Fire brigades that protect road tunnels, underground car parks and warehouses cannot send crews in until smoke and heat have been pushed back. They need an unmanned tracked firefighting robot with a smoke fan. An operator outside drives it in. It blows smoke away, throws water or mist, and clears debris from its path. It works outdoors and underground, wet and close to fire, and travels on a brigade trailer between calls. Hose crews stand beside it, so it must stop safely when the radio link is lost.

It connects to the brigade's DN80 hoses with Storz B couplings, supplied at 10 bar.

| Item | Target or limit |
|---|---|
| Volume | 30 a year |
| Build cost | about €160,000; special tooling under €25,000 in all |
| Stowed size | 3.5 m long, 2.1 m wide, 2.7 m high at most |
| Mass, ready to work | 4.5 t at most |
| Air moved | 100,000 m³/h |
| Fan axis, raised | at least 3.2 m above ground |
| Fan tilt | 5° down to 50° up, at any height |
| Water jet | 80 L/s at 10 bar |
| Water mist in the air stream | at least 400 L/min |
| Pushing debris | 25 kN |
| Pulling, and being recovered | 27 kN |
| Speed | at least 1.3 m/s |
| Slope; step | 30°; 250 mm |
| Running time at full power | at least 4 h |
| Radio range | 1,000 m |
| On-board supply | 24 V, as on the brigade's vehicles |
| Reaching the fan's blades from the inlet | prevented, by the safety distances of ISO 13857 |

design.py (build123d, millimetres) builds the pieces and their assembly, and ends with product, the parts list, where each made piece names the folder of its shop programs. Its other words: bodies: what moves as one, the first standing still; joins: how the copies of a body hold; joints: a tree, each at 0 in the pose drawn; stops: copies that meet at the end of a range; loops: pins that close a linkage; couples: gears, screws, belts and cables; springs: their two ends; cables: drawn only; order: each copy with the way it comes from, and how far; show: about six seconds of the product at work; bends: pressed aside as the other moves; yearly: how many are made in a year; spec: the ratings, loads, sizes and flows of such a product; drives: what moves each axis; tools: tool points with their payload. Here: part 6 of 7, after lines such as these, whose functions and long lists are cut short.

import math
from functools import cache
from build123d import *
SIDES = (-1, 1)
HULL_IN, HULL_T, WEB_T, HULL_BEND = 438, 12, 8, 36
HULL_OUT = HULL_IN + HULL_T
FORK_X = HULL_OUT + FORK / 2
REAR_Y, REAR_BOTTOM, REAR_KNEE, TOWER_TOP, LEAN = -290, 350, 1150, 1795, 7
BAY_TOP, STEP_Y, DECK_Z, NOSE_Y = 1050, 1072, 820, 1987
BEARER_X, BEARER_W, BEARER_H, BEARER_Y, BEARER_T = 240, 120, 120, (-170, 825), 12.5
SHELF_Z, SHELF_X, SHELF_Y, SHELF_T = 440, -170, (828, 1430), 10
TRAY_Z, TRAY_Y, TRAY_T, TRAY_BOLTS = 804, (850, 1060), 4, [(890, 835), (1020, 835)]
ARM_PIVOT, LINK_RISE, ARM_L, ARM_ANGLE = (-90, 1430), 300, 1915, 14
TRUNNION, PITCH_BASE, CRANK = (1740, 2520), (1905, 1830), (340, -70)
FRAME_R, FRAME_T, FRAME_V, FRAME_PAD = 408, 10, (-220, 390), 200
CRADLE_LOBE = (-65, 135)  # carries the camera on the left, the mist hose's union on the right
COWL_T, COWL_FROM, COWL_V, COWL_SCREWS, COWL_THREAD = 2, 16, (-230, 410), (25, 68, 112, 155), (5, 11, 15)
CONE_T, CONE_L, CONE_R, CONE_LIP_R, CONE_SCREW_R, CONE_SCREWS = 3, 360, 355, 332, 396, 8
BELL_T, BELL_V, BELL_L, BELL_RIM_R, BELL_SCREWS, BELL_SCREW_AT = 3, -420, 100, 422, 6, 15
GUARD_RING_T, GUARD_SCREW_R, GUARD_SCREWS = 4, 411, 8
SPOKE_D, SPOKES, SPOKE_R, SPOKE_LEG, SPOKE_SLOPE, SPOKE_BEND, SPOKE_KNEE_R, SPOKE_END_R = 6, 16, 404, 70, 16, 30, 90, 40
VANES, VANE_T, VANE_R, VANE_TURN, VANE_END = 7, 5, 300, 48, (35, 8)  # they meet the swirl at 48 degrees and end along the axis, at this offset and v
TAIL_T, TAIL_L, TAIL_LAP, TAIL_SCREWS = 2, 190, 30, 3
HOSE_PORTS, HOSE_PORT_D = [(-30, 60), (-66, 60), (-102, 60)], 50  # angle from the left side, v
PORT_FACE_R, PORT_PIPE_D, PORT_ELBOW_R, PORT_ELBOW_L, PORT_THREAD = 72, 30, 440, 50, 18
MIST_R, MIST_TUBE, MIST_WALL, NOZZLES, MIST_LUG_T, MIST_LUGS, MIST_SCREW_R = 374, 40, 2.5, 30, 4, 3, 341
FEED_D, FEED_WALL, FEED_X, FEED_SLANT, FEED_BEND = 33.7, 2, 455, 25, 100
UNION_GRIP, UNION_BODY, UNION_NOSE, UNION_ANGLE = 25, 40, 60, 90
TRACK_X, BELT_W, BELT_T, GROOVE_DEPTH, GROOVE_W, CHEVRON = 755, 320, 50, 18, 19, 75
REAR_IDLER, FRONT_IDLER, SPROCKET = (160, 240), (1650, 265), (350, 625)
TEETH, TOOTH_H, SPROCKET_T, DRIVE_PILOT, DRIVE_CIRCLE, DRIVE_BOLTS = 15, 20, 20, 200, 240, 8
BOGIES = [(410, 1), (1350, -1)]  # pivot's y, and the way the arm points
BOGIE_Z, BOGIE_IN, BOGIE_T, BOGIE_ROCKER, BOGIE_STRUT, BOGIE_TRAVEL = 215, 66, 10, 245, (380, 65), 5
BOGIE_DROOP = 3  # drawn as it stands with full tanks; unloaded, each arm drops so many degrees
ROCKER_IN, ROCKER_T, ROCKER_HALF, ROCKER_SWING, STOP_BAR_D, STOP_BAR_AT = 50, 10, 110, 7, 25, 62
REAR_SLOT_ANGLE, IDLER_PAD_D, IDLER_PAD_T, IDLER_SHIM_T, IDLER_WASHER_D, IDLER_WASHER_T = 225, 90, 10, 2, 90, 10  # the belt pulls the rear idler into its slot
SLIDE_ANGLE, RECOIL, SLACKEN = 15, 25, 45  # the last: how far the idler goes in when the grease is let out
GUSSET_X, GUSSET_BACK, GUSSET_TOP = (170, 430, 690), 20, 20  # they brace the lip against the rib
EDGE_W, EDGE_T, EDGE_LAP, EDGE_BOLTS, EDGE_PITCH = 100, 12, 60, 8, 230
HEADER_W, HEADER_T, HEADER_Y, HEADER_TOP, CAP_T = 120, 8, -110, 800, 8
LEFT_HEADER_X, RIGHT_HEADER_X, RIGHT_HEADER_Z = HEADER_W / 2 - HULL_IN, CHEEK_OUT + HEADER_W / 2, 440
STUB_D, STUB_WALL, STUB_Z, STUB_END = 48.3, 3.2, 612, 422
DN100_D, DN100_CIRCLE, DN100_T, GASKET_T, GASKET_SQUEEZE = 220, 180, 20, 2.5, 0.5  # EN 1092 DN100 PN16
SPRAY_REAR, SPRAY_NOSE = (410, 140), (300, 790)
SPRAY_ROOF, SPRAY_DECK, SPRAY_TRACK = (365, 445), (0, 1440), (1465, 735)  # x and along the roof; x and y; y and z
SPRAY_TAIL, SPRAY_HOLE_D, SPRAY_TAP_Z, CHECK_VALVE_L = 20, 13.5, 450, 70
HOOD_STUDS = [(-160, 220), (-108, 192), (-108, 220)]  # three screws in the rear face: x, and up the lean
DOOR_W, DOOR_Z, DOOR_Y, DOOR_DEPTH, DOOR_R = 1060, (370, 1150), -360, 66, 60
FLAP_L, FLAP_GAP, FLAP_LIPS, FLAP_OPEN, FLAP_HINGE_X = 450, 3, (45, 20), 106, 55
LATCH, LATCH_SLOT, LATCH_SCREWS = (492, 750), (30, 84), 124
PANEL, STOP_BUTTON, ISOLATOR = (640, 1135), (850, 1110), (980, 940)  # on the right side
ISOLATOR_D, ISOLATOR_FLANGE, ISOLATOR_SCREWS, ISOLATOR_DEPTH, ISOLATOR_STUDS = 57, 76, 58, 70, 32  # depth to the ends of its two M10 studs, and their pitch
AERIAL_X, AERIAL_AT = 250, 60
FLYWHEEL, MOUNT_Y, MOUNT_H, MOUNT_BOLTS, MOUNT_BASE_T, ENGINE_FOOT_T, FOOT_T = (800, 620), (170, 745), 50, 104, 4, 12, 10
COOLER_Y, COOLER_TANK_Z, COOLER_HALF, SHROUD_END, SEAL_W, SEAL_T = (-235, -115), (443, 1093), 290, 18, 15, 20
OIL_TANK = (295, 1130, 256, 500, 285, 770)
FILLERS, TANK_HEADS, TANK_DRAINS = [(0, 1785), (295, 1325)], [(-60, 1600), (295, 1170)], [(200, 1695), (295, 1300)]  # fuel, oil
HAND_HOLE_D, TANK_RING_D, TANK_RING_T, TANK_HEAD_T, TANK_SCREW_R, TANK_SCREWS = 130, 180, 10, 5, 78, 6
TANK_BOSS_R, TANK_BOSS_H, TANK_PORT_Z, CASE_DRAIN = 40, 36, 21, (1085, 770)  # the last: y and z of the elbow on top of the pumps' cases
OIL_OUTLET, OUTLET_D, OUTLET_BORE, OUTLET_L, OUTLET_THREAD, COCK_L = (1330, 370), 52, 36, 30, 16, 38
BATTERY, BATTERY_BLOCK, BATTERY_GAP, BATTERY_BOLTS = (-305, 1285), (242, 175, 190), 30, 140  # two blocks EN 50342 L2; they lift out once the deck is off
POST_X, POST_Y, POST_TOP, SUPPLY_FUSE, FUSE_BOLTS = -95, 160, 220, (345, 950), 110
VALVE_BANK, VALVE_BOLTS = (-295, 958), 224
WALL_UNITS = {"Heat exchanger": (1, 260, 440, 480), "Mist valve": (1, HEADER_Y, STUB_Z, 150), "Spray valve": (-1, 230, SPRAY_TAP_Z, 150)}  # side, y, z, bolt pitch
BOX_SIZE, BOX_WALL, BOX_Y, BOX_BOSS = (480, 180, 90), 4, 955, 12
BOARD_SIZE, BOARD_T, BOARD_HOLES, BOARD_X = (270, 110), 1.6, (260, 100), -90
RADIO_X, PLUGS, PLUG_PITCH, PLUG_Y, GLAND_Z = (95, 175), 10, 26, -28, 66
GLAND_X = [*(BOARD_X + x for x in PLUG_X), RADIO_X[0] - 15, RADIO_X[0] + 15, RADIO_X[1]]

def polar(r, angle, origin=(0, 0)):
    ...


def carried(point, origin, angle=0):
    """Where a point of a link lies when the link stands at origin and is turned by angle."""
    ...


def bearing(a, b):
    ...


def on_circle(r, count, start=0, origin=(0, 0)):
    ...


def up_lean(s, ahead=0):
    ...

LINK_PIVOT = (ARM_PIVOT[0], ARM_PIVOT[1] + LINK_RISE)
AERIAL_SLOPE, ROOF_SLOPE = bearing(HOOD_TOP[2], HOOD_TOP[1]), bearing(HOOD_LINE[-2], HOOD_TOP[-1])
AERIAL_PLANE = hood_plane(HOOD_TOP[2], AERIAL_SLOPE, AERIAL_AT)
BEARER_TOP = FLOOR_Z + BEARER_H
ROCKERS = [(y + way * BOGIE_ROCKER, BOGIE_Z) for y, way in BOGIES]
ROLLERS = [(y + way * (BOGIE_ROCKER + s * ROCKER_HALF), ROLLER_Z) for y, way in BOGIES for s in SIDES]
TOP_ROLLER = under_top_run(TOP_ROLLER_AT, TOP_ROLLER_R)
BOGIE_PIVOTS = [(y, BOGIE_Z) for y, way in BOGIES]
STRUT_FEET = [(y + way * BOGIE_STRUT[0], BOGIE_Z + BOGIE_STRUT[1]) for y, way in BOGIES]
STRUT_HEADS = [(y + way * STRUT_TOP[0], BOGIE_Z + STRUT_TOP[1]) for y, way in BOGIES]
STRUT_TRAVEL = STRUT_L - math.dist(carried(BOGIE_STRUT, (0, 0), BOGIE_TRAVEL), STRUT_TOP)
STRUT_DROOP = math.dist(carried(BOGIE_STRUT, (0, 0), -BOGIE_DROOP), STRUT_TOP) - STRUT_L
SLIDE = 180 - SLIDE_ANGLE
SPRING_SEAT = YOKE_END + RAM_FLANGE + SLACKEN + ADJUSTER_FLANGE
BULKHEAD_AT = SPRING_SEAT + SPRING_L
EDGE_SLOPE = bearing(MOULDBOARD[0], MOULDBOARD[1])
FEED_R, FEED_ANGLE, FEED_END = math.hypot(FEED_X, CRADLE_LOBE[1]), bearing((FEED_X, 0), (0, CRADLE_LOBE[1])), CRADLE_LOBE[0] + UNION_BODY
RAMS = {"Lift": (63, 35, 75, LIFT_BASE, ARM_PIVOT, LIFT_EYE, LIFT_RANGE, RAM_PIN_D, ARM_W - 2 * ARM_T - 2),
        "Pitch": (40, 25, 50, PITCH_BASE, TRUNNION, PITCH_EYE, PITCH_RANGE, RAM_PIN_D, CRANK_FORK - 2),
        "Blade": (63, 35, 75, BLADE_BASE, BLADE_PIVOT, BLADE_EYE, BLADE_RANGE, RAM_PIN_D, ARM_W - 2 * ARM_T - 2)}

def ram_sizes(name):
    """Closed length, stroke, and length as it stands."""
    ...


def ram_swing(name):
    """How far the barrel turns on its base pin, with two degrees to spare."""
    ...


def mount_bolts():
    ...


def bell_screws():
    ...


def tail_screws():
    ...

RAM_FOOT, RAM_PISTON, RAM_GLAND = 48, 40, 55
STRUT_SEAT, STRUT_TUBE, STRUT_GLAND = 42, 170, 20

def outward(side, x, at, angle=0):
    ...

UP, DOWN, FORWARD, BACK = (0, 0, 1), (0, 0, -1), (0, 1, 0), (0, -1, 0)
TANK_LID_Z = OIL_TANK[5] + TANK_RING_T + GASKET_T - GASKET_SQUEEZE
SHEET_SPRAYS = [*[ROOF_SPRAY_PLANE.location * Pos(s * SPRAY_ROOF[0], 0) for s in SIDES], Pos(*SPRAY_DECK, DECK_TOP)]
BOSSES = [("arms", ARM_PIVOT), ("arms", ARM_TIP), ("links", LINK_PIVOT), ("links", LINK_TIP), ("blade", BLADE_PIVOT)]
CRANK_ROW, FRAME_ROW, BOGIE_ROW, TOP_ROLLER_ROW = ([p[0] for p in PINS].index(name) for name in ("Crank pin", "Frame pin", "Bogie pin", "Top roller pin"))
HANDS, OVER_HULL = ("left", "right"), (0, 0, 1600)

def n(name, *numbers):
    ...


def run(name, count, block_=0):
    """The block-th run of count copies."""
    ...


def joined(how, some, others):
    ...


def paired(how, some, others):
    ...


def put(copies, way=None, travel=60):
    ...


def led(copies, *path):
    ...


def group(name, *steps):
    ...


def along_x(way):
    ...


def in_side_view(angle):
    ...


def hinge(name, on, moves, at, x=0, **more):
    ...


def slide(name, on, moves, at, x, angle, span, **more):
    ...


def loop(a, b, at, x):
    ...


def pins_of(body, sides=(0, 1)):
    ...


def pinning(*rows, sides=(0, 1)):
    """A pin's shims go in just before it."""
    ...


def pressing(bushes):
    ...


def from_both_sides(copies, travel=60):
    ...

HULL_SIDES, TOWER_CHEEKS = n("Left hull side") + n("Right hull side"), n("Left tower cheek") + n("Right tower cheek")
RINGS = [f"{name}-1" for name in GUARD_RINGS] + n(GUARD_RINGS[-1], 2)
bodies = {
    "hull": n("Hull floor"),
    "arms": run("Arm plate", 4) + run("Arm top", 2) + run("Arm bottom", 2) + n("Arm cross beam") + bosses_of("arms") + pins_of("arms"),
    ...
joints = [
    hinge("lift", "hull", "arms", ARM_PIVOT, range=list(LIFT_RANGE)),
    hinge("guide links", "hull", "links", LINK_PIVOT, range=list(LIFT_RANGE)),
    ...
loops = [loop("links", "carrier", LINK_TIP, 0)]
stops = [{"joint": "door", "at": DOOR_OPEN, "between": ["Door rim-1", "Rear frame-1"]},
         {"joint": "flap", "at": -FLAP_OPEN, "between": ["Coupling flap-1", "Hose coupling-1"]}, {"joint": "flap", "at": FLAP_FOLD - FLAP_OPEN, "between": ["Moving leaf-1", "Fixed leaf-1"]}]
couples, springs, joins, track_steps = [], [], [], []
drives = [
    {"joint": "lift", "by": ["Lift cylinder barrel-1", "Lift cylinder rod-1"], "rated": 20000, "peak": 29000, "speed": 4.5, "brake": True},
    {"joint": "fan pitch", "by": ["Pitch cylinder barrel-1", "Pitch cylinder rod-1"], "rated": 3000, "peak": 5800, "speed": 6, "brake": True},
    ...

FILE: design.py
for k, (s, hand) in enumerate(zip(SIDES, HANDS)):
    # Cylinders: the barrel swings on its base pin, the rod's pin closes the loop
    for name, on, moves in (("Lift", "hull", "arms"), ("Pitch", "carrier", "fan"), ("Blade", "hull", "blade")):
        base, pivot, eye_at, span = RAMS[name][3:7]
        barrel, piston = f"{hand} {name.lower()} barrel", f"{hand} {name.lower()} rod"
        bodies[barrel], bodies[piston] = n(f"{name} cylinder barrel", k + 1), n(f"{name} cylinder rod", k + 1)
        closed, stroke, now = ram_sizes(name)
        joints += [hinge(barrel, on, barrel, base, s * FORK_X, range=ram_swing(name)), slide(piston, barrel, piston, eye_at, s * FORK_X, bearing(base, eye_at), (closed - now, closed + stroke - now))]
        loops.append(loop(piston, moves, eye_at, s * FORK_X))

    # Running gear
    x, out, inward = s * TRACK_X, along_x(s), along_x(-s)
    inner, outer, bridge = n("Track inner plate", k + 1), n("Track outer plate", k + 1), n("Track bridge", k + 1)
    wheels, shafts = run("Track roller", 4, k) + run("Idler", 2, k) + n("Top roller", k + 1), run("Roller shaft", 4, k) + run("Idler shaft", 2, k)
    pads, legs, flanges = run("Idler pad", 2, k), run("Yoke leg", 2, k), n("Rear outrigger flange", k + 1) + n("Front outrigger flange", k + 1)
    ties, adjuster = run("Track tie", 2, k) + n("Spring bulkhead", k + 1), n("Adjuster ram", k + 1) + n("Adjuster cylinder", k + 1)
    rear_clamp, front_clamp = ([run("Idler washer", 2, 2 * k + i), run("Idler bolt, thread lock", 2, 2 * k + i)] for i in (0, 1))
    wheel_names = [*(f"{hand} roller {i + 1}" for i in range(4)), f"{hand} rear idler", f"{hand} front idler", f"{hand} top roller"]
    bodies.update({name: [wheel] for name, wheel in zip(wheel_names, wheels)})
    sprocket, yoke = f"{hand} sprocket", f"{hand} idler yoke"
    bodies[sprocket] = n("Travel hub", k + 1) + n("Sprocket", k + 1) + run("Sprocket screw, thread lock", DRIVE_BOLTS, k)
    bodies[yoke] = legs + n("Yoke base", k + 1) + adjuster + n("Adjuster nut", k + 1) + run("Adjuster bolt, thread lock", 2, k) + run("Guide bush", 2, k) + sum(front_clamp, [shafts[5]])
    joints += [hinge(sprocket, "hull", sprocket, SPROCKET, x), hinge(wheel_names[4], "hull", wheel_names[4], REAR_IDLER, x), hinge(wheel_names[6], "hull", wheel_names[6], TOP_ROLLER, x),
               slide(yoke, "hull", yoke, FRONT_IDLER, x, SLIDE, (0, RECOIL)), hinge(wheel_names[5], yoke, wheel_names[5], FRONT_IDLER, x)]
    stops += [{"joint": yoke, "at": 0, "between": n("Adjuster nut", k + 1) + ties[2:]}, {"joint": yoke, "at": RECOIL, "between": adjuster[1:] + ties[2:]}]
    springs.append({"copy": f"Recoil spring-{k + 1}", "from": [yoke, [x, *polar(SPRING_SEAT, SLIDE, FRONT_IDLER)]], "to": ["hull", [x, *polar(BULKHEAD_AT, SLIDE, FRONT_IDLER)]]})
    drives.append({"joint": sprocket, "by": n("Travel motor", k + 1) + n("Travel hub", k + 1), "rated": 3200, "peak": 4400, "speed": 420, "brake": True})
    couples += [{"follows": name, "drive": sprocket, "between": [wheel, f"Sprocket-{k + 1}"], "belt": f"Track belt-{k + 1}"} for name, wheel in zip(wheel_names, wheels)]
    bogie_steps = []
    for b, (end, (y, way)) in enumerate(zip(("rear", "front"), BOGIES)):
        i = 2 * k + b
        bogie, rocker, damper, piston = (f"{hand} {end} {part}" for part in ("bogie", "rocker", "strut", "strut rod"))
        plates, boss, bar, bushes = run("Bogie plate", 2, i), n("Bogie sleeve", i + 1), n("Stop bar", i + 1), run("Bogie bush", 2, i)
        cheeks, spacer, liners = run("Rocker plate", 2, i), n("Rocker sleeve", i + 1), run("Rocker bush", 2, i)
        washers, bolts, pair = run("Roller washer", 4, i), run("Roller bolt, thread lock", 4, i), (2 * b, 2 * b + 1)
        *strut, coil = (f"{('Rear strut', 'Strut')[b]} {part}-{k + 1}" for part in ("body", "rod", "spring"))
        foot, head, angle = STRUT_FEET[b], STRUT_HEADS[b], bearing(STRUT_FEET[b], STRUT_HEADS[b])
        bodies[bogie], bodies[rocker] = plates + boss + bar + bushes + pins_of(f"{end} bogie", [k]), cheeks + spacer + liners + washers + bolts + [shafts[r] for r in pair]
        bodies[damper], bodies[piston] = [strut[0], coil], strut[1:]
        joints += [hinge(bogie, "hull", bogie, BOGIE_PIVOTS[b], x, range=sorted((-way * BOGIE_DROOP, way * BOGIE_TRAVEL))),
                   hinge(rocker, bogie, rocker, ROCKERS[b], x, range=[-ROCKER_SWING, ROCKER_SWING], after={bogie: way * BOGIE_TRAVEL}, holds_by="load"),
                   hinge(damper, bogie, damper, foot, x, range=sorted((-way * (BOGIE_TRAVEL + 4), way * BOGIE_DROOP))),
                   slide(piston, damper, piston, head, x, angle, (-STRUT_TRAVEL, STRUT_DROOP)), *[hinge(wheel_names[r], rocker, wheel_names[r], ROLLERS[r], x) for r in pair]]
        loops.append(loop(piston, "hull", head, x))
        stops += [*[{"joint": bogie, "at": at, "between": strut} for at in (-way * BOGIE_DROOP, way * BOGIE_TRAVEL)], *[{"joint": rocker, "at": at, "between": cheeks[:1] + bar} for at in (-ROCKER_SWING, ROCKER_SWING)]]
        springs.append({"copy": coil, "from": [damper, [x, *polar(STRUT_SEAT, angle, foot)]], "to": [piston, [x, *polar(-STRUT_SEAT, angle, head)]]})
        joins += joined("weld", plates, boss + bar) + joined("press", bushes, boss) + joined("press", liners, spacer) + paired("press", liners, cheeks[::s])
        track_steps += [group(rocker, put(cheeks[:1]), *[put([wheels[r], shafts[r]], out, 130) for r in pair], put(spacer, UP, 150), put(cheeks[1:], out), *pressing(liners),
                              *from_both_sides(washers), *from_both_sides(bolts)),
                        group(bogie, put(boss + bar), put(plates[:1], inward), put(plates[1:], out), *pressing(bushes), put([f"@{rocker}"], DOWN, 220),
                              put([*strut, coil], UP, 150), *pinning(BOGIE_ROW + b, BOGIE_ROW + 2 + b, sides=[k]))]
        bogie_steps += [put([f"@{bogie}"], DOWN, 520), *pinning(FRAME_ROW + b, FRAME_ROW + 2 + b, sides=[k])]
    joins += (joined("weld", ties + bridge, inner + outer) + paired("weld", pads, inner + outer) + joined("weld", run("Outrigger", 2, k), inner)
              + paired("weld", run("Outrigger", 2, k), flanges) + joined("weld", run("Guard post", 4, k), outer) + joined("weld", legs, n("Yoke base", k + 1))
              + paired("press", run("Dowel", 2, k), run("Outrigger pad", 2, k)))
    track_steps += [
        group(f"{hand} outer plate", put(outer), put(pads[1:], inward), put(run("Guard post", 4, k), out)),
        group(yoke, put(n("Yoke base", k + 1)), put(legs, in_side_view(SLIDE + 180)), put(adjuster, in_side_view(SLIDE)), put(run("Adjuster bolt, thread lock", 2, k), in_side_view(SLIDE + 180), 40),
              put([wheels[5], shafts[5]], in_side_view(SLIDE + 180), 260), *from_both_sides(run("Guide bush", 2, k)), *[step for copies in front_clamp for step in from_both_sides(copies)],
              put(n("Recoil spring", k + 1), in_side_view(SLIDE), 360)),
        group(f"{hand} track frame", put(inner), put(pads[:1], out), put(ties + bridge, out, 180), put([f"@{hand} outer plate"], out, 100), put(run("Outrigger", 2, k), inward), put(flanges, inward),
              put([wheels[4], shafts[4]], in_side_view(REAR_SLOT_ANGLE), 400), put(run("Idler shim", 2, k), in_side_view(REAR_SLOT_ANGLE), 260), *[step for copies in rear_clamp for step in from_both_sides(copies)],
              put(n("Travel motor", k + 1) + n("Travel hub", k + 1), out, 520), put(run("Travel motor screw, thread lock", DRIVE_BOLTS, k), inward, 40),
              put(n("Sprocket", k + 1), out, 200), put(run("Sprocket screw, thread lock", DRIVE_BOLTS, k), out)),
        # The frame hangs on its dowels; its screws are driven through both plates before the yoke goes in
        put(run("Dowel", 2, k), out), put([f"@{hand} track frame"], out, 300), put(run("Outrigger screw, thread lock", 8, k), out, 380),
        put([f"@{yoke}"], in_side_view(SLIDE + 180), 720), put(n("Adjuster nut", k + 1), in_side_view(SLIDE), 70), *bogie_steps,
        put(wheels[6:], UP, 200), *pinning(TOP_ROLLER_ROW, sides=[k]),
        # The endless belt is levered on from the side with the adjuster bled, then tensioned with grease
        {"put": n("Track belt", k + 1), "in_place": "wound"}, put(n("Track guard", k + 1), out), put(run("Guard bolt, thread lock", 4, k), out),
        put(n("Grease cover", k + 1), out), put(run("Grease cover screw", 2, k), out), put(n("Hub cover", k + 1), out), put(run("Hub cover screw", 2, k), out)]

    # Welds of the hull, the arms, the links, the carrier, the cradle and the blade (MAG)
    wall, cheek = [HULL_SIDES[k]], [TOWER_CHEEKS[k]]
    link_plates = n("Link inner plate", k + 1) + n("Link outer plate", k + 1)
    joins += (joined("weld", wall, n("Hull floor") + n("Rear frame") + n("Nose plate") + run("Tower rib", 2, k) + n("Nose web", k + 1))
              + joined("weld", n("Hull sill", k + 1), wall + n("Rear frame") + n("Nose web", k + 1) + run("Outrigger pad", 2, k))
              + joined("weld", cheek, n("Rear frame") + run("Tower rib", 2, k)) + joined("weld", n("Nose web", k + 1), n("Nose cheek", k + 1))
              + joined("weld", run("Arm plate", 2, k), n("Arm top", k + 1) + n("Arm bottom", k + 1) + n("Pivot boss", k + 1, k + 3))
              + joined("weld", link_plates, n("Link top", k + 1) + n("Link bottom", k + 1) + n("Pivot boss", k + 5, k + 7))
              + joined("weld", n("Arm cross beam"), n("Arm plate", 2 * k + 1)) + joined("weld", n("Link cross tube"), link_plates[:1])
              + joined("weld", n("Carrier inner plate", k + 1), n("Carrier tube"))
              + joined("weld", n("Carrier inner plate", k + 1) + n("Carrier outer plate", k + 1), n("Carrier web", k + 1) + n("Carrier back", k + 1))
              + joined("weld", n("Cradle plate", k + 1), n("Rear duct frame") + n("Front duct frame") + n("Trunnion boss", k + 1) + n("Crank rib", k + 1))
              + joined("weld", n("Front duct frame"), run("Crank lug", 2, k) + n("Crank rib", k + 1)) + joined("weld", run("Crank lug", 2, k), n("Crank rib", k + 1))
              + joined("weld", n("Front tow lug", k + 1), n("Hull floor") + n("Nose plate"))
              + joined("weld", run("Push arm plate", 2, k), n("Blade") + n("Blade rib") + n("Pivot boss", k + 9) + n("Push arm web", k + 1)) + joined("weld", n("Blade end", k + 1), n("Blade") + n("Blade rib"))
              + joined("press", n("Trunnion bush", k + 1), n("Trunnion boss", k + 1)))

joins += (
    [[bush, f"Pivot boss-{i + 1}", "press"] for i in range(2 * len(BOSSES)) for bush in run("Pivot bush", 2, i)]
    + joined("weld", n("Hull floor"), run("Engine bearer", 2) + n("Shelf") + n("Nose plate") + n("Rear frame") + n("Header cap", 1, 3)) + joined("weld", n("Shelf") + n("Monitor header"), n("Left hull side"))
    + joined("weld", n("Rear tow lug"), n("Hull floor") + n("Rear frame")) + joined("weld", run("Blade gusset", 2 * len(GUSSET_X)), n("Blade") + n("Blade rib"))
    + joined("glue", n("Cooler seal"), n("Cooler")) + joined("glue", n("Bell tape"), n("Fan duct")) + joined("glue", n("Tail tape"), n("Fan drum"))
    # Stainless water ways (TIG; 309L filler where they meet the hull)
    + joined("weld", n("Monitor header"), n("Water main") + n("Header cap", 1, 2) + run("Left inlet pipe", 2))
    + joined("weld", n("Monitor riser"), n("Water main") + n("Header cap", 3) + n("Monitor flange"))
    + joined("weld", n("Mist header"), n("Mist stub") + n("Header cap", 4, 5) + run("Right inlet pipe", 2) + n("Right tower cheek")) + joined("weld", n("Inlet awning"), n("Header cap", 5))
    + joined("weld", n("Mist ring"), run("Nozzle socket", NOZZLES) + n("Mist feed pipe") + run("Mist lug", MIST_LUGS) + n("Outlet grille"))
    + joined("crimp", n("Hose union"), n("Mist feed pipe"))  # a cutting ring bites the pipe as the nut is drawn up
    + joined("weld", n("Fan duct"), n("Rear duct frame") + n("Front duct frame") + run("Guide vane", VANES) + n("Detector rail"))
    + joined("weld", n("Fan drum"), run("Guide vane", VANES) + n("Motor plate"))
    # The guard's wires are resistance welded at their crossings
    + joined("weld", run("Guard spoke", SPOKES), n("Guard rim") + n("Guard disc")) + joined("weld", RINGS, run("Guard spoke", SPOKES))
    + joined("weld", n("Fuel tank top"), n("Fuel tank shell") + run("Fuel tank end", 2) + n("Filler neck", 1) + n("Tank ring", 1)) + joined("weld", n("Fuel tank shell"), run("Fuel tank end", 2) + n("Drain socket", 1))
    + joined("weld", n("Oil tank shell"), n("Oil tank wall") + run("Oil tank end", 2) + n("Filler neck", 2) + n("Tank ring", 2) + n("Drain socket", 2)) + joined("weld", n("Oil tank wall"), run("Oil tank end", 2) + n("Tank outlet"))
    + paired("snap", run("Hose bush", 5), 2 * HULL_SIDES + n("Nose plate")) + joined("snap", run("Grommet", 3), n("Deck"))
    + joined("snap", run("Drum grommet", 3), n("Fan drum")) + joined("snap", run("Duct grommet", 3), n("Fan duct"))
    + joined("clamp", n("Main fuse"), n("Battery"))
    + joined("weld", run("Tray nut", 4), n("Electrics tray")) + joined("weld", run("Latch nut", 2), n("Door face"))
    + joined("weld", run("Hood nut", 3), n("Left hood side")) + joined("weld", run("Hood nut", 3, 1) + run("Panel nut", 2), n("Right hood side"))
    + joined("weld", n("Hood skin"), n("Left hood side") + n("Right hood side")) + joined("weld", run("Skin nut", 11), n("Hood skin")) + joined("weld", n("Deck"), run("Lamp hood cheek", 4))
    + paired("weld", n("Lamp hood roof", 1, 1, 2, 2), run("Lamp hood cheek", 4))
    + joined("weld", n("Door face"), run("Door rim", 2) + run("Door grille", 2)) + joined("weld", run("Hinge lower half", 2), n("Rear frame"))
    + paired("weld", run("Hinge upper half", 2), n("Door rim", 2, 1))
)


def one_by_one(copies, ways, travel=30):
    return [put([copy], way, travel) for copy, way in zip(copies, ways)]


def fan_radial(places):
    return [(-math.cos(math.radians(angle)), 0, math.sin(math.radians(angle))) for angle, v in places]


def beam_steps(name, k, inner, outer, bosses):
    out = along_x(SIDES[k])
    return group(f"{HANDS[k]} {name.lower()}", put(inner), put(n(f"{name} top", k + 1) + n(f"{name} bottom", k + 1) + bosses, out, 120), put(outer, out))


def bush_steps(*rows):
    return [step for row in rows for k in (0, 1) for step in pressing(run("Pivot bush", 2, 2 * row + k))]


def tank_steps(name, i, *closing):
    return group(f"{name.lower()} tank", put(n(f"{name} tank shell")), *closing, *one_by_one(run(f"{name} tank end", 2), (BACK, FORWARD)),
                 put(n("Filler neck", i) + n("Tank ring", i), UP), put(n("Drain socket", i), DOWN), put(n("Tank plug", i), DOWN), put(n("Tank gasket", i), UP), put(n("Tank head", i), UP, 330),
                 put(run("Tank head bolt, thread lock", TANK_SCREWS, i - 1), UP, 25), put(n("Filler cap", i), UP))


def wall_bolt_way(name):
    return [*{"Mist valve": [(0, 150, 0)], "Spray valve": [along_x(40)]}.get(name, []), OVER_HULL]


def ring_nuts(name, count, start, lift, outward_by, *then):
    """Nuts round the fan: off their screws, then along their radius."""
    return [led([copy], (0, lift, 0), [outward_by * v for v in way], *then) for copy, way in zip(run(name, count), fan_radial([(start(360 * k / count), 0) for k in range(count)]))]


def ram_unit(name, k):
    return n(f"{name} cylinder barrel", k + 1) + n(f"{name} cylinder rod", k + 1)


OFF_ROOF, OFF_FLAP = in_side_view(ROOF_SLOPE + 90), in_side_view(180 - FLAP_OPEN)
OFF_REAR, UP_LEAN, OFF_AERIALS, OFF_EDGE = in_side_view(180 - LEAN), in_side_view(90 - LEAN), in_side_view(AERIAL_SLOPE + 90), in_side_view(EDGE_SLOPE - 90)
LEFT, RIGHT = along_x(-1), along_x(1)
against = lambda way: tuple(-v for v in way)

order = [
    # Hull weldment, with its water ways
    put(n("Hull floor")), *from_both_sides(HULL_SIDES), put(run("Engine bearer", 2), UP, 1600),
    group("water main", put(n("Water main")), put(n("Monitor header"), BACK), put(n("Monitor riser"), FORWARD), put(n("Header cap", 1, 3), DOWN), put(n("Header cap", 2) + n("Monitor flange"), UP),
          put(run("Left inlet pipe", 2), BACK)),
    put(["@water main"], UP, 1600), put(n("Shelf") + n("Nose plate"), UP, 1600), put(n("Rear frame"), BACK, 250), put(n("Rear tow lug"), in_side_view(225)), put(run("Front tow lug", 2), FORWARD),
    *[step for k, s in enumerate(SIDES) for step in (put(run("Tower rib", 2, k) + n("Nose web", k + 1), along_x(s), 150), put(n("Hull sill", k + 1), along_x(s), 150),
                                                    put(run("Outrigger pad", 2, k), along_x(s)), put([TOWER_CHEEKS[k]] + n("Nose cheek", k + 1), along_x(s)))],
    *from_both_sides(run("Hose bush", 4), 30), put(n("Hose bush", 5), FORWARD, 30), put(run("Door buffer", 2), BACK, 20),
    group("mist header", put(n("Mist header")), put(n("Mist stub"), LEFT), put(n("Header cap", 4), DOWN), put(n("Header cap", 5), UP), put(run("Right inlet pipe", 2), BACK), put(n("Inlet awning"), UP)),
    put(["@mist header"], RIGHT, 200), *one_by_one(run("Drain plug", 2), (RIGHT, BACK)),
    put(n("Arm prop"), RIGHT), put(run("Arm prop bolt", 2), RIGHT), led(n("Check valve"), (0, 30, 0), OVER_HULL),
    *track_steps,
    # Power unit and equipment
    *[step for i, (name, spec) in enumerate(WALL_UNITS.items()) for step in (led(n(name), along_x(-30 * spec[0]), OVER_HULL), *[led([bolt], along_x(-25 * spec[0]), *wall_bolt_way(name)) for bolt in run("Wall bolt, thread lock", 2, i)])],
    group("cooler", put(n("Cooler")), put(n("Cooler seal") + run("Cooler bobbin", 4), BACK)), led(["@cooler"], (0, 60, 0), OVER_HULL), put(run("Cooler bolt, thread lock", 4), BACK, 30),
    put(run("Engine mount", 4), UP), put(run("Mount bolt, thread lock", 8), UP, 25),
    group("power unit", put(n("Engine") + n("Air filter") + n("Silencer")), put(n("Pump stack"), FORWARD), put(run("Pump bolt, thread lock", 6), FORWARD, 700)),
    led(["@power unit"], (0, 35, 0), OVER_HULL), put(run("Engine bolt, thread lock", 4), UP, 35),
    tank_steps("Fuel", 1, put(n("Fuel tank top"), UP)), tank_steps("Oil", 2, put(n("Oil tank wall"), LEFT), put(n("Tank outlet"), LEFT), put(n("Suction cock"), LEFT, 160)),
    put(["@fuel tank"], UP, 1000), put(["@oil tank"], UP, 1000), put(run("Tank bolt, thread lock", 8), UP, 25),
    put(n("Battery") + n("Valve bank"), UP, 1000), put(run("Shelf bolt, thread lock", 4), UP, 25), put(n("Main fuse"), UP, 30),
    group("tray", put(n("Electrics tray")), put(run("Tray nut", 4), DOWN, 20)),
    put(["@tray"], UP, 400), put(n("Cover shim", 7, 8, 9, 10), UP), *[led(run("Tray bolt, thread lock", 2, k), along_x(-25 * s), OVER_HULL) for k, s in enumerate(SIDES)],
    group("control box", put(n("Control box")), put(n("Control board") + n("Radio receiver") + n("Video transmitter"), UP, 100), put(run("Board screw", 6) + run("Radio screw", 4), UP, 100),
          put(n("Control box lid"), UP), put(run("Lid screw", 4), UP, 25)),
    put(["@control box"], UP, 400), put(n("Supply fuse"), UP, 300), put(run("Box bolt, thread lock", 4), UP, 25),
    put(n("Battery isolator"), RIGHT, 90), put(run("Isolator screw", 4), RIGHT, 20),
    *[step for k, s in enumerate(SIDES) for step in (
        group(f"{HANDS[k]} stop", put(n("Stop plate", k + 1)), put(n("Emergency stop button", k + 2), along_x(s)), put(n("Switch nut", k + 2), along_x(-s))),
        put([f"@{HANDS[k]} stop"], along_x(s)), put(run("Stop plate screw", 2, k), along_x(s), 20))],
    put(n("Cooling nozzle", 1, 2), OFF_REAR, 40), put(n("Cooling nozzle", 3, 4), FORWARD, 40), *from_both_sides(run("Track nozzle", 2), 40), put(run("Hose coupling", 4), BACK, 100),
    # Covers
    group("door", put(n("Door face")), *[put([rim], FORWARD, 100) for rim in run("Door rim", 2)], put(run("Door grille", 2) + run("Latch nut", 2), FORWARD, 100),
          *[put(n("Fixed leaf", i) + n("Moving leaf", i), BACK) for i in (1, 2)], put(run("Leaf screw", 4), BACK, 20), put(run("Leaf nut", 4), FORWARD, 20),
          put(n("Coupling flap"), in_side_view(270 - FLAP_OPEN)), put(run("Leaf screw", 4, 1), OFF_FLAP, 20), put(run("Leaf nut", 4, 1), against(OFF_FLAP), 20)),
    put(["@door"], BACK, 200), *[put(n("Hinge lower half", i) + n("Hinge ring", i) + n("Hinge upper half", i), LEFT) for i in (1, 2)],
    {"put": n("Latch body") + n("Latch bar"), "from": list(BACK), "travel": 120, "turn": {"at": [LATCH[0], DOOR_Y, LATCH[1]], "axis": [0, 1, 0], "angle": 90}}, put(run("Latch screw", 2), BACK, 20),
    put(run("Belly plate", 2), DOWN), put(run("Belly bolt, thread lock", 12), DOWN, 30),
    *[step for k, s in enumerate(SIDES) for step in (led(n("Service cover", k + 1), along_x(20 * s), OVER_HULL), put(run("Service cover bolt", 4, k), along_x(s), 25))],
    group("hood", put(n("Hood skin")), *from_both_sides(n("Left hood side") + n("Right hood side")), put(run("Hood nut", 3), RIGHT, 20), put(run("Hood nut", 3, 1) + run("Panel nut", 2), LEFT, 20),
          put(run("Skin nut", 4), against(OFF_ROOF), 20), put(run("Skin nut", 4, 1), against(OFF_AERIALS), 20), put(n("Skin nut", 9, 10, 11), against(OFF_REAR), 20),
          put(n("Sounder") + n("Strobe") + run("Hood rear screw", len(HOOD_STUDS)), OFF_REAR, 30), put(n("Stud nut", 1, 2), against(OFF_REAR), 30),
          put(run("Aerial", 3), OFF_AERIALS, 30), put(n("Stud nut", 3, 4, 5), against(OFF_AERIALS), 30), put(n("Emergency stop button"), RIGHT), put(n("Switch nut", 1), LEFT),
          put(n("Cooling nozzle", 5, 6), OFF_ROOF, 40), put(n("Nozzle nut", 1, 2), against(OFF_ROOF), 40)),
    put(["@hood"], UP_LEAN, 1000), put(run("Cover shim", 6), UP), *[put(run("Hood screw", 3, k), along_x(s), 35) for k, s in enumerate(SIDES)],
    put(n("Control panel"), RIGHT), put(run("Panel screw", 2), RIGHT, 20),
    put(n("Roof hatch"), OFF_ROOF), put(run("Hatch screw", 4), OFF_ROOF, 20), put(n("Front hatch"), OFF_AERIALS), put(run("Hatch screw", 4, 1), OFF_AERIALS, 20),
    *[put(n("Tail lamp housing", i) + n("Tail lamp lens", i), OFF_REAR) for i in (1, 2)], put(n("Rear camera"), OFF_REAR), put(run("Rear bolt, thread lock", 6), OFF_REAR, 25),
    # Monitor, blade and deck
    put(n("Monitor gasket"), UP, 500),
    put(n("Monitor base") + n("Monitor turret") + n("Monitor barrel") + n("Nozzle sleeve"), UP, 500),
    *[led([bolt], (0, 0, 41), along_x(math.copysign(300, x) - x), OVER_HULL) for bolt, (x, y) in zip(run("Monitor bolt, thread lock", 8), on_circle(DN100_CIRCLE / 2, 8, 22.5))],
    group("blade", put(n("Blade")), put(n("Blade rib"), BACK), *from_both_sides(run("Blade end", 2)), put(run("Blade gusset", 2 * len(GUSSET_X)), BACK, 150), put(run("Push arm plate", 4), BACK, 100), put(run("Push arm web", 2), DOWN, 150),
          *from_both_sides(n("Pivot boss", 9, 10), 130), *bush_steps(4),
          put(n("Wear edge"), OFF_EDGE), put(run("Edge bolt", EDGE_BOLTS), OFF_EDGE, 45), put(run("Edge nut", EDGE_BOLTS), against(OFF_EDGE), 25)),
    put(["@blade"], FORWARD, 400), *pinning(2), *[put(ram_unit("Blade", k), UP, 400) for k in (0, 1)], *pinning(7, 10),
    group("deck", put(n("Deck")), put(run("Grommet", 3), UP, 20), put(n("Cooling nozzle", 7), UP, 40), put(n("Nozzle nut", 3), DOWN, 40),
          put(run("Lamp hood cheek", 4) + n("Camera", 1), UP), put(run("Lamp hood roof", 2), UP), put(n("Camera bolt, thread lock", 1), DOWN, 30), put(n("Work lamp", 1, 2), FORWARD, 200), *from_both_sides(n("Lamp bolt, thread lock", 1, 2), 30)),
    put(["@deck"], UP, 150), *[led(n("Cover shim", *range(11 + 3 * k, 14 + 3 * k)), (0, 0, -50), along_x(40 * s), OVER_HULL) for k, s in enumerate(SIDES)],
    *[put(run("Deck screw", 3, k), along_x(s), 25) for k, s in enumerate(SIDES)],
    # Lift
    *[beam_steps("Arm", k, n("Arm plate", 2 * k + 1), n("Arm plate", 2 * k + 2), n("Pivot boss", k + 1, k + 3)) for k in (0, 1)],
    group("arms", put(n("Arm cross beam")), *from_both_sides(["@left arm", "@right arm"]), *bush_steps(0, 1)),
    *[beam_steps("Link", k, n("Link inner plate", k + 1), n("Link outer plate", k + 1), n("Pivot boss", k + 5, k + 7)) for k in (0, 1)],
    group("links", put(n("Link cross tube")), *from_both_sides(["@left link", "@right link"]), *bush_steps(2, 3)),
    *[put(ram_unit("Lift", k), UP, 1200) for k in (0, 1)], *pinning(6), put(["@arms"], UP, 600), *pinning(0, 9), put(["@links"], UP, 400), *pinning(1),
    group("carrier", put(n("Carrier tube")), *from_both_sides(run("Carrier inner plate", 2)), *from_both_sides(run("Carrier web", 2) + run("Carrier back", 2)), *from_both_sides(run("Carrier outer plate", 2))),
    put(["@carrier"], FORWARD, 300), *pinning(3, 4),
    # Fan
    group("stator", put(n("Fan drum")), put(n("Motor plate"), BACK), put(run("Guide vane", VANES), BACK, 350)),
    group("guard", put(n("Guard disc")), put(run("Guard spoke", SPOKES), FORWARD), put(RINGS[:-2], BACK, 150), put(RINGS[-2:], FORWARD), put(n("Guard rim"), FORWARD)),
    group("mist ring", put(n("Mist ring")), put(n("Outlet grille"), FORWARD), put(run("Nozzle socket", NOZZLES), FORWARD), put(run("Mist lug", MIST_LUGS), BACK),
          put(n("Mist feed pipe"), (-math.cos(math.radians(FEED_ANGLE)) * math.sin(math.radians(FEED_SLANT)), -math.cos(math.radians(FEED_SLANT)), math.sin(math.radians(FEED_ANGLE)) * math.sin(math.radians(FEED_SLANT)))),
          put(run("Mist nozzle", NOZZLES), FORWARD, 30)),
    group("fan", put(n("Fan duct")), put(n("Rear duct frame"), BACK, 300), put(n("Front duct frame"), FORWARD), put(["@stator"], BACK, 650), put(n("Detector rail"), LEFT, 20), *from_both_sides(run("Cradle plate", 2)),
          *from_both_sides(run("Trunnion boss", 2), 100), put(run("Crank rib", 2), UP), put(run("Crank lug", 4), BACK), *pressing(run("Trunnion bush", 2)),
          *one_by_one(run("Drum grommet", 3) + run("Duct grommet", 3), 2 * fan_radial(HOSE_PORTS)),
          put(n("Fan motor") + n("Fan motor shaft"), FORWARD, 800), put(run("Fan motor bolt, thread lock", 4), FORWARD, 800), put(n("Shaft key"), LEFT, 20), put(n("Impeller"), BACK, 260),
          put(n("Impeller washer"), BACK, 150), put(n("Impeller bolt, thread lock"), BACK, 150), *one_by_one(run("Port pipe", 2), fan_radial(HOSE_PORTS), 400),
          {"put": n("Tail tape") + n("Bell tape"), "in_place": "wound"}, put(n("Tail cone"), FORWARD, 350), *one_by_one(run("Tail cone screw, thread lock", TAIL_SCREWS), fan_radial(tail_screws()), 15),
          put(n("Inlet bell"), BACK), *[led([screw], [-30 * v for v in way], (0, -300, 0)) for screw, way in zip(run("Bell screw", BELL_SCREWS), fan_radial(bell_screws()))],
          *one_by_one(run("Bell nut", BELL_SCREWS), fan_radial(bell_screws())), put(["@guard"], BACK), put(run("Guard screw", GUARD_SCREWS), BACK, 25),
          *ring_nuts("Guard nut", GUARD_SCREWS, lambda a: -a - 180 / SPOKES, 15, 300), put(n("Outlet cone"), FORWARD), put(run("Cone screw, thread lock", CONE_SCREWS), FORWARD, 20),
          put(["@mist ring"], FORWARD, 1100), led(n("Hose union"), (0, -40, 0), along_x(200)), put(run("Mist lug screw", MIST_LUGS), FORWARD, 80), *ring_nuts("Mist lug nut", MIST_LUGS, lambda a: a, -15, -40, (0, 300, 0)),
          put(n("Camera", 2) + n("Gas detector"), LEFT), *one_by_one(run("Cradle bolt, thread lock", 2), (RIGHT, LEFT)), put(run("Detector screw, thread lock", 2), LEFT, 20),
          put(n("Fan cowl"), UP, 100), *one_by_one(run("Cowl screw, thread lock", 2 * len(COWL_SCREWS)), fan_radial([(a, v) for a in COWL_SCREWS for v in FRAME_V])),
          *[put(ram_unit("Pitch", k), DOWN, 120) for k in (0, 1)], *pinning(CRANK_ROW)),
    put(["@fan"], UP, 900), *pinning(5, 8), put(n("Work lamp", 3, 4), FORWARD, 150), *from_both_sides(n("Lamp bolt, thread lock", 3, 4), 30),
]


# ---------------------------------------------------------------- cables and hoses
# At a joint, a lead hangs free over the bends on both sides of it: from the hood's notch into the link, from the link to the carrier's tube, from a hose bush to its cylinder
HOSE, WIRE, PLUS, MIST_HOSE = "black rubber", "#2a2a2e plastic", "#b02020 plastic", "#d6d6d2 rubber"
BEND_RATIO = 3.6  # radius of a bend over the cable's diameter
COOLANT_HOSE_D = 46  # DN38
BOARD_TOP = TRAY_Z + BOX_BOSS + BOARD_T


def lead(d, finish, *way):
    """A cable along corners, each rounded; a name among them says which body carries those that follow."""
    body, corners = "hull", []
    for item in way:
        if isinstance(item, str):
            body = item
        else:
            corners.append((body, Vector(item)))
    ways = [(b[1] - a[1]).normalized() for a, b in zip(corners, corners[1:])]
    marks = [(*corners[0], ways[0])]
    for (body, at), before, after in zip(corners[1:], ways, ways[1:]):
        leg = BEND_RATIO * d * math.tan(math.radians(before.get_angle(after)) / 2)
        marks += [(body, at - before * leg, before), (body, at + after * leg, after)]
    marks.append((*corners[-1], ways[-1]))
    apart = [mark for mark, following in zip(marks, marks[1:]) if (following[1] - mark[1]).length > d / 2 or mark is marks[0]] + marks[-1:]
    return {"d": d, "finish": finish, "through": [[body, [round(v, 1) for v in at], [round(v, 3) for v in heading]] for body, at, heading in apart]}


def leaves(at, way, straight):
    """The corners by which a cable leaves a face."""
    return [tuple(at), tuple(Vector(at) + Vector(way) * straight)]


def meets(at, way, straight):
    return leaves(at, way, straight)[::-1]


def from_box(gland, y, top=BOARD_TOP):
    """From a plug on the board, or on a radio, out through its gland as far as y."""
    x, z = GLAND_X[gland], TRAY_Z + GLAND_Z
    return [(x, BOX_Y + PLUG_Y, top), (x, BOX_Y + PLUG_Y, z), (x, y, z)]


def ram_port(name, side, line, straight):
    """One of the two ports on a cylinder's holding valve (line -1 or 1), or its potentiometer's plug (0); the blade's ports point along the barrel."""
    tube, base, eye_at = RAMS[name][2], RAMS[name][3], RAMS[name][5]
    way, angle = 1 if name == "Lift" else -1, bearing(base, eye_at)
    if name == "Blade" and line:
        return meets((side * FORK_X + 13 * line, *carried((RAM_FOOT + 80, -tube / 2 - 13), base, angle)), in_side_view(angle), straight)
    return meets((side * FORK_X + 10 * line, *carried((RAM_FOOT + 45 - 22 * abs(line), way * (tube / 2 + 20)), base, angle)), in_side_view(angle + 90 * way), straight)


def in_link(x, along, up):
    return (x, *carried((along, up), LINK_PIVOT, ARM_ANGLE))


def tank_port(i, way, straight):
    return leaves(Vector(*TANK_HEADS[i], TANK_LID_Z + TANK_PORT_Z) + Vector(way) * TANK_BOSS_R, way, straight)


def valve_port(section, line, straight):
    return leaves((VALVE_BANK[0] + 28 * line, VALVE_BANK[1] + 48 * section - 72, SHELF_Z + 150), UP, straight)


def on_rear(x, s, ahead, straight):
    return meets((x, *up_lean(s, ahead)), against(OFF_REAR), straight)


def on_fan(k, r, ahead=0):
    """On the radius of that hose port."""
    return tuple(Vector(0, TRUNNION[0] + HOSE_PORTS[k][1] + ahead, TRUNNION[1]) + Vector(fan_radial(HOSE_PORTS)[k]) * r)


def aerial_stud(k):
    return meets(AERIAL_PLANE.from_local_coords((k * AERIAL_X, 0, -16)), against(OFF_AERIALS), 30)


def isolator_stud(side, straight):
    """The battery's stud lies above (1), the load's below (-1)."""
    return meets((HULL_OUT - ISOLATOR_DEPTH, ISOLATOR[0], ISOLATOR[1] + side * ISOLATOR_STUDS / 2), LEFT, straight)


def spray_port(off_wall, up, straight):
    side, y, z, pitch = WALL_UNITS["Spray valve"]
    return meets((side * (HULL_IN - off_wall), y - 48, z + up), BACK, straight)


def spray_tail(place, straight):
    return [tuple((place * Pos(0, 0, -HULL_T - SPRAY_TAIL - back)).position) for back in (straight, 0)]


BRAKE_LINE = [*leaves((VALVE_BANK[0] - 35, VALVE_BANK[1] - 95, SHELF_Z + 60), BACK, 40), (-400, 770, 520)]
BLADE_EXTEND = [*valve_port(2, -1, 70), (-160, 1070, 640), (-150, 1420, 640), (260, 1425, 360), (280, 1940, 350)]
BLADE_RETRACT = [*valve_port(2, 1, 95), (-145, 1050, 665), (-130, 1440, 660), (290, 1445, 350), (300, 1962, 350)]
# On the right, hoses keep low and to the wall, 250 from the exhaust manifold and the turbocharger
PITCH_EXTEND = [*valve_port(1, -1, 195), (60, 925, 785), (170, 830, 786), (230, 790, 825), (385, 700, 830), (395, 50, 830), (410, -125, 1300), (400, -135, 1700),
                "links", in_link(430, 230, 15), in_link(535, 420, 28), in_link(535, 1500, 160), in_link(500, 1660, 110), "carrier", (430, 1650, 2170), (430, 1690, 2115), (430, 1875, 2120), (430, 1880, 1900)]
PITCH_RETRACT = [*valve_port(1, 1, 150), (-130, 955, 785), (75, 950, 785), (195, 835, 786), (250, 795, 825), (405, 710, 830), (415, 50, 830), (425, -125, 1300), (420, -145, 1700),
                 "links", in_link(445, 225, 30), in_link(539, 400, 42), in_link(539, 1500, 178), in_link(500, 1670, 125), "carrier", (430, 1660, 2185), (430, 1700, 2133), (430, 1893, 2138), (430, 1898, 1915)]
REAR_SPRAY = [*leaves((379, 230, 495), UP, 55), (330, 100, 560), (310, -60, 540)]
FRONT_SPRAY = [*leaves((365, 475, 420), FORWARD, 60), (340, 830, 470), (145, 850, 470), (145, 1250, 470), (140, 1430, 470)]
NOSE_SPRAY = [*FRONT_SPRAY, (150, 1445, 800), (200, 1800, 800)]
SWITCH_LOOM = [*from_box(8, 780), (20, 780, 1110)]
SENSOR_LOOM = [*from_box(2, 755), (-200, 740, 920), (-250, 690, 880)]
FAN_LOOM = [*from_box(3, 740), (-230, 725, 1120), (-290, 590, 1200), (-300, 5, 1320), (-352, -150, 1400), (-335, -195, 1690),
            "links", in_link(-420, 220, 55), in_link(-474, 380, 78), in_link(-474, 1500, 220), in_link(-474, 1690, 135), in_link(-440, 1770, 110), "carrier", (-434, 1680, 2200), (-434, 1725, 2235)]
TRUNNION_LOOM = [*FAN_LOOM, (-434, 1700, 2410), "fan", (-434, 1590, 2440), (-434, 1600, 2540)]

FRONT_LOOM = [*from_box(5, 755), (-100, 740, 950), (-250, 760, 940), (-270, 830, 760), (-180, 1100, 755), (-180, 1480, 800), (-205, 1700, 805)]
REAR_LOOM = [*from_box(7, 760), (-260, 740, 1150), (-270, 20, 1180), (-30, -80, 1230)]
LEVEL_LOOM = [*from_box(6, 770), (-110, 755, 935), (-240, 772, 925), (-255, 835, 750), (-190, 1100, 742)]

# Supply rails
#   24 V: battery 60 Ah and alternator 80 A, through the 300 A main fuse and the isolator to the starter (35 mm2), and on through the 30 A supply fuse
#     to J10 of the control board (4 x 1.5 mm2, return J1). There it parts into LOGIC 3 A (controller, receiver, relay coils), DRIVES 15 A, LAMPS 15 A and AUX 5 A,
#     which has a resettable fuse at each plug; so no short outside the box stops the controller or the radio. The minus pole lies on the engine block and, by an earth strap, on the hull.
#   SAFE, 24 V 15 A: DRIVES behind the 16 A relays K1 and K2 in series. Each coil's current runs through one stop contact of the radio receiver (J11) and one channel of
#     the three stop buttons (J9), so they drop without the controller. The controller reads both channels and both contacts, and closes K1 while an outside watchdog
#     lets it run; K2 stays open after a stop until the reset key of the panel or the radio is pressed. SAFE feeds every valve and pump coil, the engine's fuel solenoid
#     and governor, and, through a 7.5 A fuse of its own, the monitor. Stop or radio loss centres the pumps and valves, lets the spring brakes close and stops the engine.
#   5 V 0.5 A, twice: step-down converters on the board, from LOGIC for the controller and transceivers, from AUX for encoders and potentiometers.
# Drives, each with its driver, its feedback and its cable
#   Lift, fan pitch, blade: two 0.6 A valve coils each on high-side switches (J2); stroke potentiometers on analogue inputs (J3, J4).
#   Tracks: two 0.6 A pump coils each (J5); brake release coil (J2); speed encoders on interrupt inputs (J3).
#   Fan rotor: one 0.6 A pump coil (J5); speed encoder (J4).
#   Monitor pan, tilt and nozzle: drivers and potentiometers in the monitor, 5 A from SAFE, commands by RS-485 (J6).
#   Engine: start relay, fuel solenoid and 1 A governor actuator on high-side switches; Hall speed sender, fed from LOGIC through a resettable fuse; senders of oil pressure,
#     temperature, fuel level and oil level (J7). The controller holds the engine's speed, and takes the pumps back when it droops. The cooling fan is belt driven.
# Others: lamps (J4, J6, J8), sounder, strobe and mist valve (J8) and spray valve (J5) on high-side switches from LAMPS; gas detector (J4) on AUX and RS-485; panel (J9) on AUX and CAN;
#   radio receiver (J11) on LOGIC and CAN; cameras (J4, J6, J8) on AUX, their video through the board to the transmitter (J12).
#   A two-channel slope sensor sits on the board itself, on the 5 V from LOGIC.
cables = [
    # Mist water, valve to the feed pipe. From the link's top to the swivel it stands in a free arch, 1080 long; lift and pitch take the swivel 990 from there at most
    lead(44, MIST_HOSE, *leaves((385, HEADER_Y + 42, STUB_Z), FORWARD, 160), (375, 110, 1000), (360, -65, 1350), (355, -110, 1745),
         "links", in_link(395, 215, 40), in_link(497, 440, 60), in_link(502, 1090, 125), (FORK_X, 1050, 2420), (FORK_X, 1250, 2570), "carrier", (370, 1370, 2915),
         "fan", *meets((FORK_X, *polar(UNION_NOSE, UNION_ANGLE, carried(CRADLE_LOBE, TRUNNION))), in_side_view(UNION_ANGLE), 200)),
    # Fan pump to fan motor, and the motor's case drain. From their clip under the carrier's tube they hang in free loops, 930 long and more; pitch parts their ends by 680 at most
    lead(30, HOSE, *leaves((-40, 850, 510), DOWN, 110), (-175, 808, 400), (-378, 808, 412), (-360, 745, 780), (-360, 50, 785), (-380, -50, 1400), (-350, -75, 1715),
         "links", in_link(-405, 200, 45), in_link(-498, 400, 66), in_link(-498, 1500, 198), in_link(-498, 1640, 152), "carrier", (-426, 1630, 2220), (-426, 1690, 2135), (-426, 1878, 2140), (-426, 1878, 1868), (-426, 2260, 1877),
         "fan", (-390, 2260, 2220), (-381, 2030, 2240), *meets(on_fan(0, PORT_ELBOW_R, PORT_ELBOW_L), FORWARD, 50)),
    lead(30, HOSE, *leaves((-110, 856, 640), LEFT, 115), (-320, 750, 790), (-325, 50, 800), (-345, -80, 1400), (-385, -130, 1720),
         "links", in_link(-425, 210, 12), in_link(-520, 430, 36), in_link(-520, 1500, 166), in_link(-505, 1640, 117), "carrier", (-426, 1605, 2192), (-426, 1670, 2100), (-426, 1845, 2105), (-392, 1850, 1845), (-300, 2290, 1845),
         "fan", (-200, 2290, 2075), (-179, 2030, 2075), *meets(on_fan(1, PORT_ELBOW_R, PORT_ELBOW_L), FORWARD, 50)),
    lead(16, HOSE, *leaves((-110, 860, 580), LEFT, 60), (-225, 810, 590), (-280, 690, 770), (-290, 50, 855), (-340, -12, 1405), (-320, -100, 1740),
         "links", in_link(-370, 210, 0), in_link(-440, 400, 20), in_link(-480, 490, 45), in_link(-479, 1480, 160), in_link(-479, 1590, 135), in_link(-440, 1680, 88),
         "carrier", (-428, 1590, 2150), (-428, 1650, 2070), (-420, 1790, 2065), (-345, 1870, 1870), (-150, 2320, 1870),
         "fan", (0, 2320, 2040), on_fan(2, 472, 335), on_fan(2, 425, 250), on_fan(2, 445), on_fan(2, PORT_FACE_R)),
    # Suction
    lead(38, HOSE, *leaves((OIL_TANK[0] - OIL_TANK[2] / 2 - OUTLET_L - COCK_L, *OIL_OUTLET), LEFT, 138), (-39, OIL_OUTLET[0], FLYWHEEL[1] - 75)),
    # Left travel pump to its motor
    lead(22, HOSE, *leaves((-60, 1065, FLYWHEEL[1] - 95), DOWN, 190), (-160, 720, 335), (-155, 380, 335), (-215, 380, 625), *meets((-410, SPROCKET[0] + 30, SPROCKET[1]), RIGHT, 95)),
    lead(22, HOSE, *leaves((-15, 1065, FLYWHEEL[1] - 95), DOWN, 220), (-160, 720, 305), (-155, 320, 305), (-215, 320, 625), *meets((-410, SPROCKET[0] - 30, SPROCKET[1]), RIGHT, 95)),
    # Right travel pump to its motor
    lead(22, HOSE, *leaves((60, 1200, FLYWHEEL[1] - 95), DOWN, 190), (160, 720, 335), (155, 380, 335), (215, 380, 625), *meets((410, SPROCKET[0] + 30, SPROCKET[1]), LEFT, 95)),
    lead(22, HOSE, *leaves((15, 1200, FLYWHEEL[1] - 95), DOWN, 220), (160, 720, 305), (155, 320, 305), (215, 320, 625), *meets((410, SPROCKET[0] - 30, SPROCKET[1]), LEFT, 95)),
    # Coolant, engine to radiator
    lead(COOLANT_HOSE_D, HOSE, *leaves((0, 140, 1035), BACK, 50), (0, 0, COOLER_TANK_Z[1]), (0, COOLER_Y[1], COOLER_TANK_Z[1])),
    # Radiator to heat exchanger
    lead(COOLANT_HOSE_D, HOSE, (COOLER_HALF, -200, COOLER_TANK_Z[0]), *meets((392, 45, 432), BACK, 185)),
    # Heat exchanger to engine
    lead(COOLANT_HOSE_D, HOSE, (386, 115, 495), *meets((150, 160, 770), RIGHT, 236)),
    # Service pump to valve bank
    lead(18, HOSE, *valve_port(3, 1, 70), (-165, 1075, 700), (-165, 1200, 700), *meets((-75, 1330, FLYWHEEL[1]), LEFT, 80)),
    # Return to the oil cooler: the service pump's 36 L/min cool the tank
    lead(22, HOSE, *valve_port(3, -1, 195), (100, 1030, 785), (290, 830, 786), (290, 740, 790), (290, 50, 790), *meets((270, COOLER_Y[1], 1083), FORWARD, 150)),
    # The pumps' cases, which take the motors' drains, straight to a dip pipe of their own: 35 L/min through DN19 leave under 0.5 bar on the cases with cold oil
    lead(28, HOSE, *leaves((0, *CASE_DRAIN), FORWARD, 140), *tank_port(1, LEFT, 70)[::-1]),
    # Cooler to heat exchanger
    lead(22, HOSE, *leaves((290, -175, 1083), RIGHT, 85), (375, -175, 790), (322, 0, 675), (322, 360, 670), *meets((379, 430, 495), UP, 110)),
    # Heat exchanger to tank
    lead(22, HOSE, *leaves((390, 475, 460), FORWARD, 90), (345, 785, 560), (345, 785, 786), (415, 1060, 786), *tank_port(1, RIGHT, 84)[::-1]),
    # Fuel, feed and return
    lead(10, HOSE, *tank_port(0, BACK, 72), (-95, 1440, 800), (-130, 1100, 745), (-160, 900, 745), (-235, 760, 780), *meets((-190, 670, 790), FORWARD, 25)),
    lead(8, HOSE, *tank_port(0, LEFT, 62), (-155, 1440, 800), (-145, 1100, 745), (-175, 900, 745), (-250, 760, 800), *meets((-215, 640, 820), LEFT, 40)),
    # The travel motors' case drains
    lead(14, HOSE, *leaves((-95, 1030, 570), LEFT, 52), (-150, 860, 480), (-300, 740, 540), (-320, 480, 560), *meets((-410, SPROCKET[0] + 30, SPROCKET[1] - 38), RIGHT, 60)),
    lead(14, HOSE, *leaves((95, 1165, 570), RIGHT, 52), (150, 860, 480), (300, 740, 540), (320, 480, 560), *meets((410, SPROCKET[0] + 30, SPROCKET[1] - 38), LEFT, 60)),
    # Brake release
    lead(10, HOSE, *BRAKE_LINE, (-350, 400, 540), *meets((-410, SPROCKET[0] - 30, SPROCKET[1] - 38), RIGHT, 50)),
    lead(10, HOSE, *BRAKE_LINE, (-340, 680, 400), (300, 680, 400), (305, 560, 520), (310, 380, 530), *meets((410, SPROCKET[0] - 30, SPROCKET[1] - 38), LEFT, 50)),
    # Lift cylinders
    lead(14, HOSE, *valve_port(0, -1, 120), (-420, 800, 720), (-420, 660, 835), (-420, 0, 835), (-380, -170, 925), (-505, -170, 925), "left lift barrel", *ram_port("Lift", -1, -1, 130)),
    lead(14, HOSE, *valve_port(0, -1, 172), (-200, 824, 762), (110, 824, 762), (405, 824, 700), (410, 600, 785), (410, 5, 785), (360, -170, 925), (505, -170, 925), "right lift barrel", *ram_port("Lift", 1, -1, 130)),
    lead(14, HOSE, *valve_port(0, 1, 140), (-400, 800, 740), (-400, 660, 835), (-400, 0, 835), (-360, -150, 925), (-505, -150, 925), "left lift barrel", *ram_port("Lift", -1, 1, 130)),
    lead(14, HOSE, *valve_port(0, 1, 155), (-150, 824, 745), (110, 824, 745), (425, 824, 680), (425, 600, 785), (425, 0, 785), (380, -145, 920), (505, -150, 925), "right lift barrel", *ram_port("Lift", 1, 1, 130)),
    # Blade cylinders
    lead(12, HOSE, *BLADE_EXTEND, (275, 1945, 590), (-521, 1945, 590), (-521, 2070, 490), "left blade barrel", *ram_port("Blade", -1, -1, 80)),
    lead(12, HOSE, *BLADE_EXTEND, (280, 1945, 590), (521, 1945, 590), (521, 2070, 490), "right blade barrel", *ram_port("Blade", 1, 1, 80)),
    lead(12, HOSE, *BLADE_RETRACT, (300, 1965, 606), (-495, 1965, 606), (-495, 2070, 490), "left blade barrel", *ram_port("Blade", -1, 1, 80)),
    lead(12, HOSE, *BLADE_RETRACT, (300, 1965, 606), (495, 1965, 606), (495, 2070, 490), "right blade barrel", *ram_port("Blade", 1, -1, 80)),
    # Pitch cylinders
    lead(12, HOSE, *PITCH_EXTEND, (410, 1960, 1865), (410, 2130, 1845), "right pitch barrel", *ram_port("Pitch", 1, -1, 170)),
    lead(12, HOSE, *PITCH_EXTEND, (410, 1960, 1865), (400, 2045, 1890), (-380, 2045, 1930), (-470, 2170, 1930), "left pitch barrel", *ram_port("Pitch", -1, 1, 150)),
    lead(12, HOSE, *PITCH_RETRACT, (425, 1960, 1882), (425, 2170, 1860), "right pitch barrel", *ram_port("Pitch", 1, 1, 200)),
    lead(12, HOSE, *PITCH_RETRACT, (425, 1960, 1882), (420, 2062, 1895), (-380, 2062, 1945), (-490, 2200, 1940), "left pitch barrel", *ram_port("Pitch", -1, -1, 180)),
    # Fire water from either header to the spray valve, and from there to the heat exchanger
    lead(25, HOSE, (LEFT_HEADER_X, HEADER_Y + HEADER_W / 2 + CHECK_VALVE_L, SPRAY_TAP_Z), spray_port(HEADER_W / 2, 0, 0)[1]),
    lead(25, HOSE, *leaves((355, HEADER_Y, STUB_Z - 48), DOWN, 160), (200, -55, 404), *spray_port(85, -25, 190)),
    lead(25, HOSE, *spray_port(85, 25, 170)[::-1], *meets((355, 45, 467), BACK, 100)),
    # And on to the cooling sprays
    lead(14, HOSE, *REAR_SPRAY, (390, -220, 520), (400, -190, 1150), *on_rear(SPRAY_REAR[0], SPRAY_REAR[1], HULL_T + SPRAY_TAIL, 60)),
    lead(14, HOSE, *REAR_SPRAY, (330, -220, 520), (330, -220, 1170), (-390, -190, 1180), *on_rear(-SPRAY_REAR[0], SPRAY_REAR[1], HULL_T + SPRAY_TAIL, 60)),
    lead(14, HOSE, *NOSE_SPRAY, *meets((SPRAY_NOSE[0], NOSE_Y - SPRAY_TAIL, SPRAY_NOSE[1]), BACK, 55)),
    lead(14, HOSE, *NOSE_SPRAY, (-200, 1880, 800), *meets((-SPRAY_NOSE[0], NOSE_Y - SPRAY_TAIL, SPRAY_NOSE[1]), BACK, 55)),
    lead(14, HOSE, *REAR_SPRAY, (330, -220, 520), (330, -220, 1170), (-250, -196, 1178), (-250, 20, 1240), *spray_tail(SHEET_SPRAYS[0], 140)),
    lead(14, HOSE, *REAR_SPRAY[:2], (365, 215, 700), *spray_tail(SHEET_SPRAYS[1], 140)),
    lead(14, HOSE, *FRONT_SPRAY, (146, 1440, 690), *spray_tail(SHEET_SPRAYS[2], 104)),
    *[lead(14, HOSE, *FRONT_SPRAY, (148, 1442, SPRAY_TRACK[1]), *spray_tail(outward(s, HULL_OUT, SPRAY_TRACK), 140)) for s in SIDES],
    # Main fuse to isolator
    lead(12, PLUS, *leaves((BATTERY[0] + POST_X + 40, BATTERY[1] + POST_Y, SHELF_Z + POST_TOP + 22), UP, 60), (-360, 1100, 765), (-350, 825, 770), (-300, 825, 960), (200, 900, 950), *isolator_stud(1, 60)),
    # Isolator to starter
    lead(12, PLUS, *isolator_stud(-1, 60)[::-1], (290, 780, 900), (225, 655, 715), *meets((215, 585, 600), FORWARD, 60)),
    # Battery to engine block
    lead(12, WIRE, *leaves((BATTERY[0] + POST_X, BATTERY[1] - POST_Y, SHELF_Z + POST_TOP), UP, 50), (-380, 900, 700), (-260, 800, 700), (-240, 700, 700), *meets((-150, 660, 680), LEFT, 60)),
    # Earth strap, 35 mm2, from the engine block past its rubber mounts to the hull
    lead(12, WIRE, (-150, 280, 560), (-BEARER_X, 280, 560), *meets((-BEARER_X, mount_bolts()[1] + 8, BEARER_TOP + MOUNT_BASE_T + 8), FORWARD, 50)),
    # Starter to alternator
    lead(8, PLUS, *leaves((215, 420, 600), BACK, 40), (200, 100, 600), (100, 95, 510), (-100, 95, 510), (-205, 110, 640), *meets((-205, 240, 740), BACK, 50)),
    # Supply of the control box, through its fuse
    lead(7, PLUS, *leaves((SUPPLY_FUSE[0], SUPPLY_FUSE[1] + 25, TRAY_Z + 34), UP, 25), *meets((HULL_OUT - ISOLATOR_DEPTH + 10, ISOLATOR[0], ISOLATOR[1] - ISOLATOR_STUDS / 2 - 5), DOWN, 25)),
    lead(7, PLUS, *from_box(9, 800), (100, 800, 930), (300, 860, 910), *meets((SUPPLY_FUSE[0], SUPPLY_FUSE[1] - 25, TRAY_Z + 34), UP, 50)),
    lead(7, WIRE, *from_box(0, 812), (-290, 815, 860), (-330, 835, 750), (-340, 1120, 720), *meets((BATTERY[0] + POST_X + 9, BATTERY[1] - POST_Y, SHELF_Z + POST_TOP - 9), RIGHT, 40)),
    # Valve coils
    lead(11, WIRE, *from_box(1, 790), (-260, 790, 840), (-270, 810, 700), *meets((VALVE_BANK[0], VALVE_BANK[1] - 95, SHELF_Z + 100), BACK, 55)),
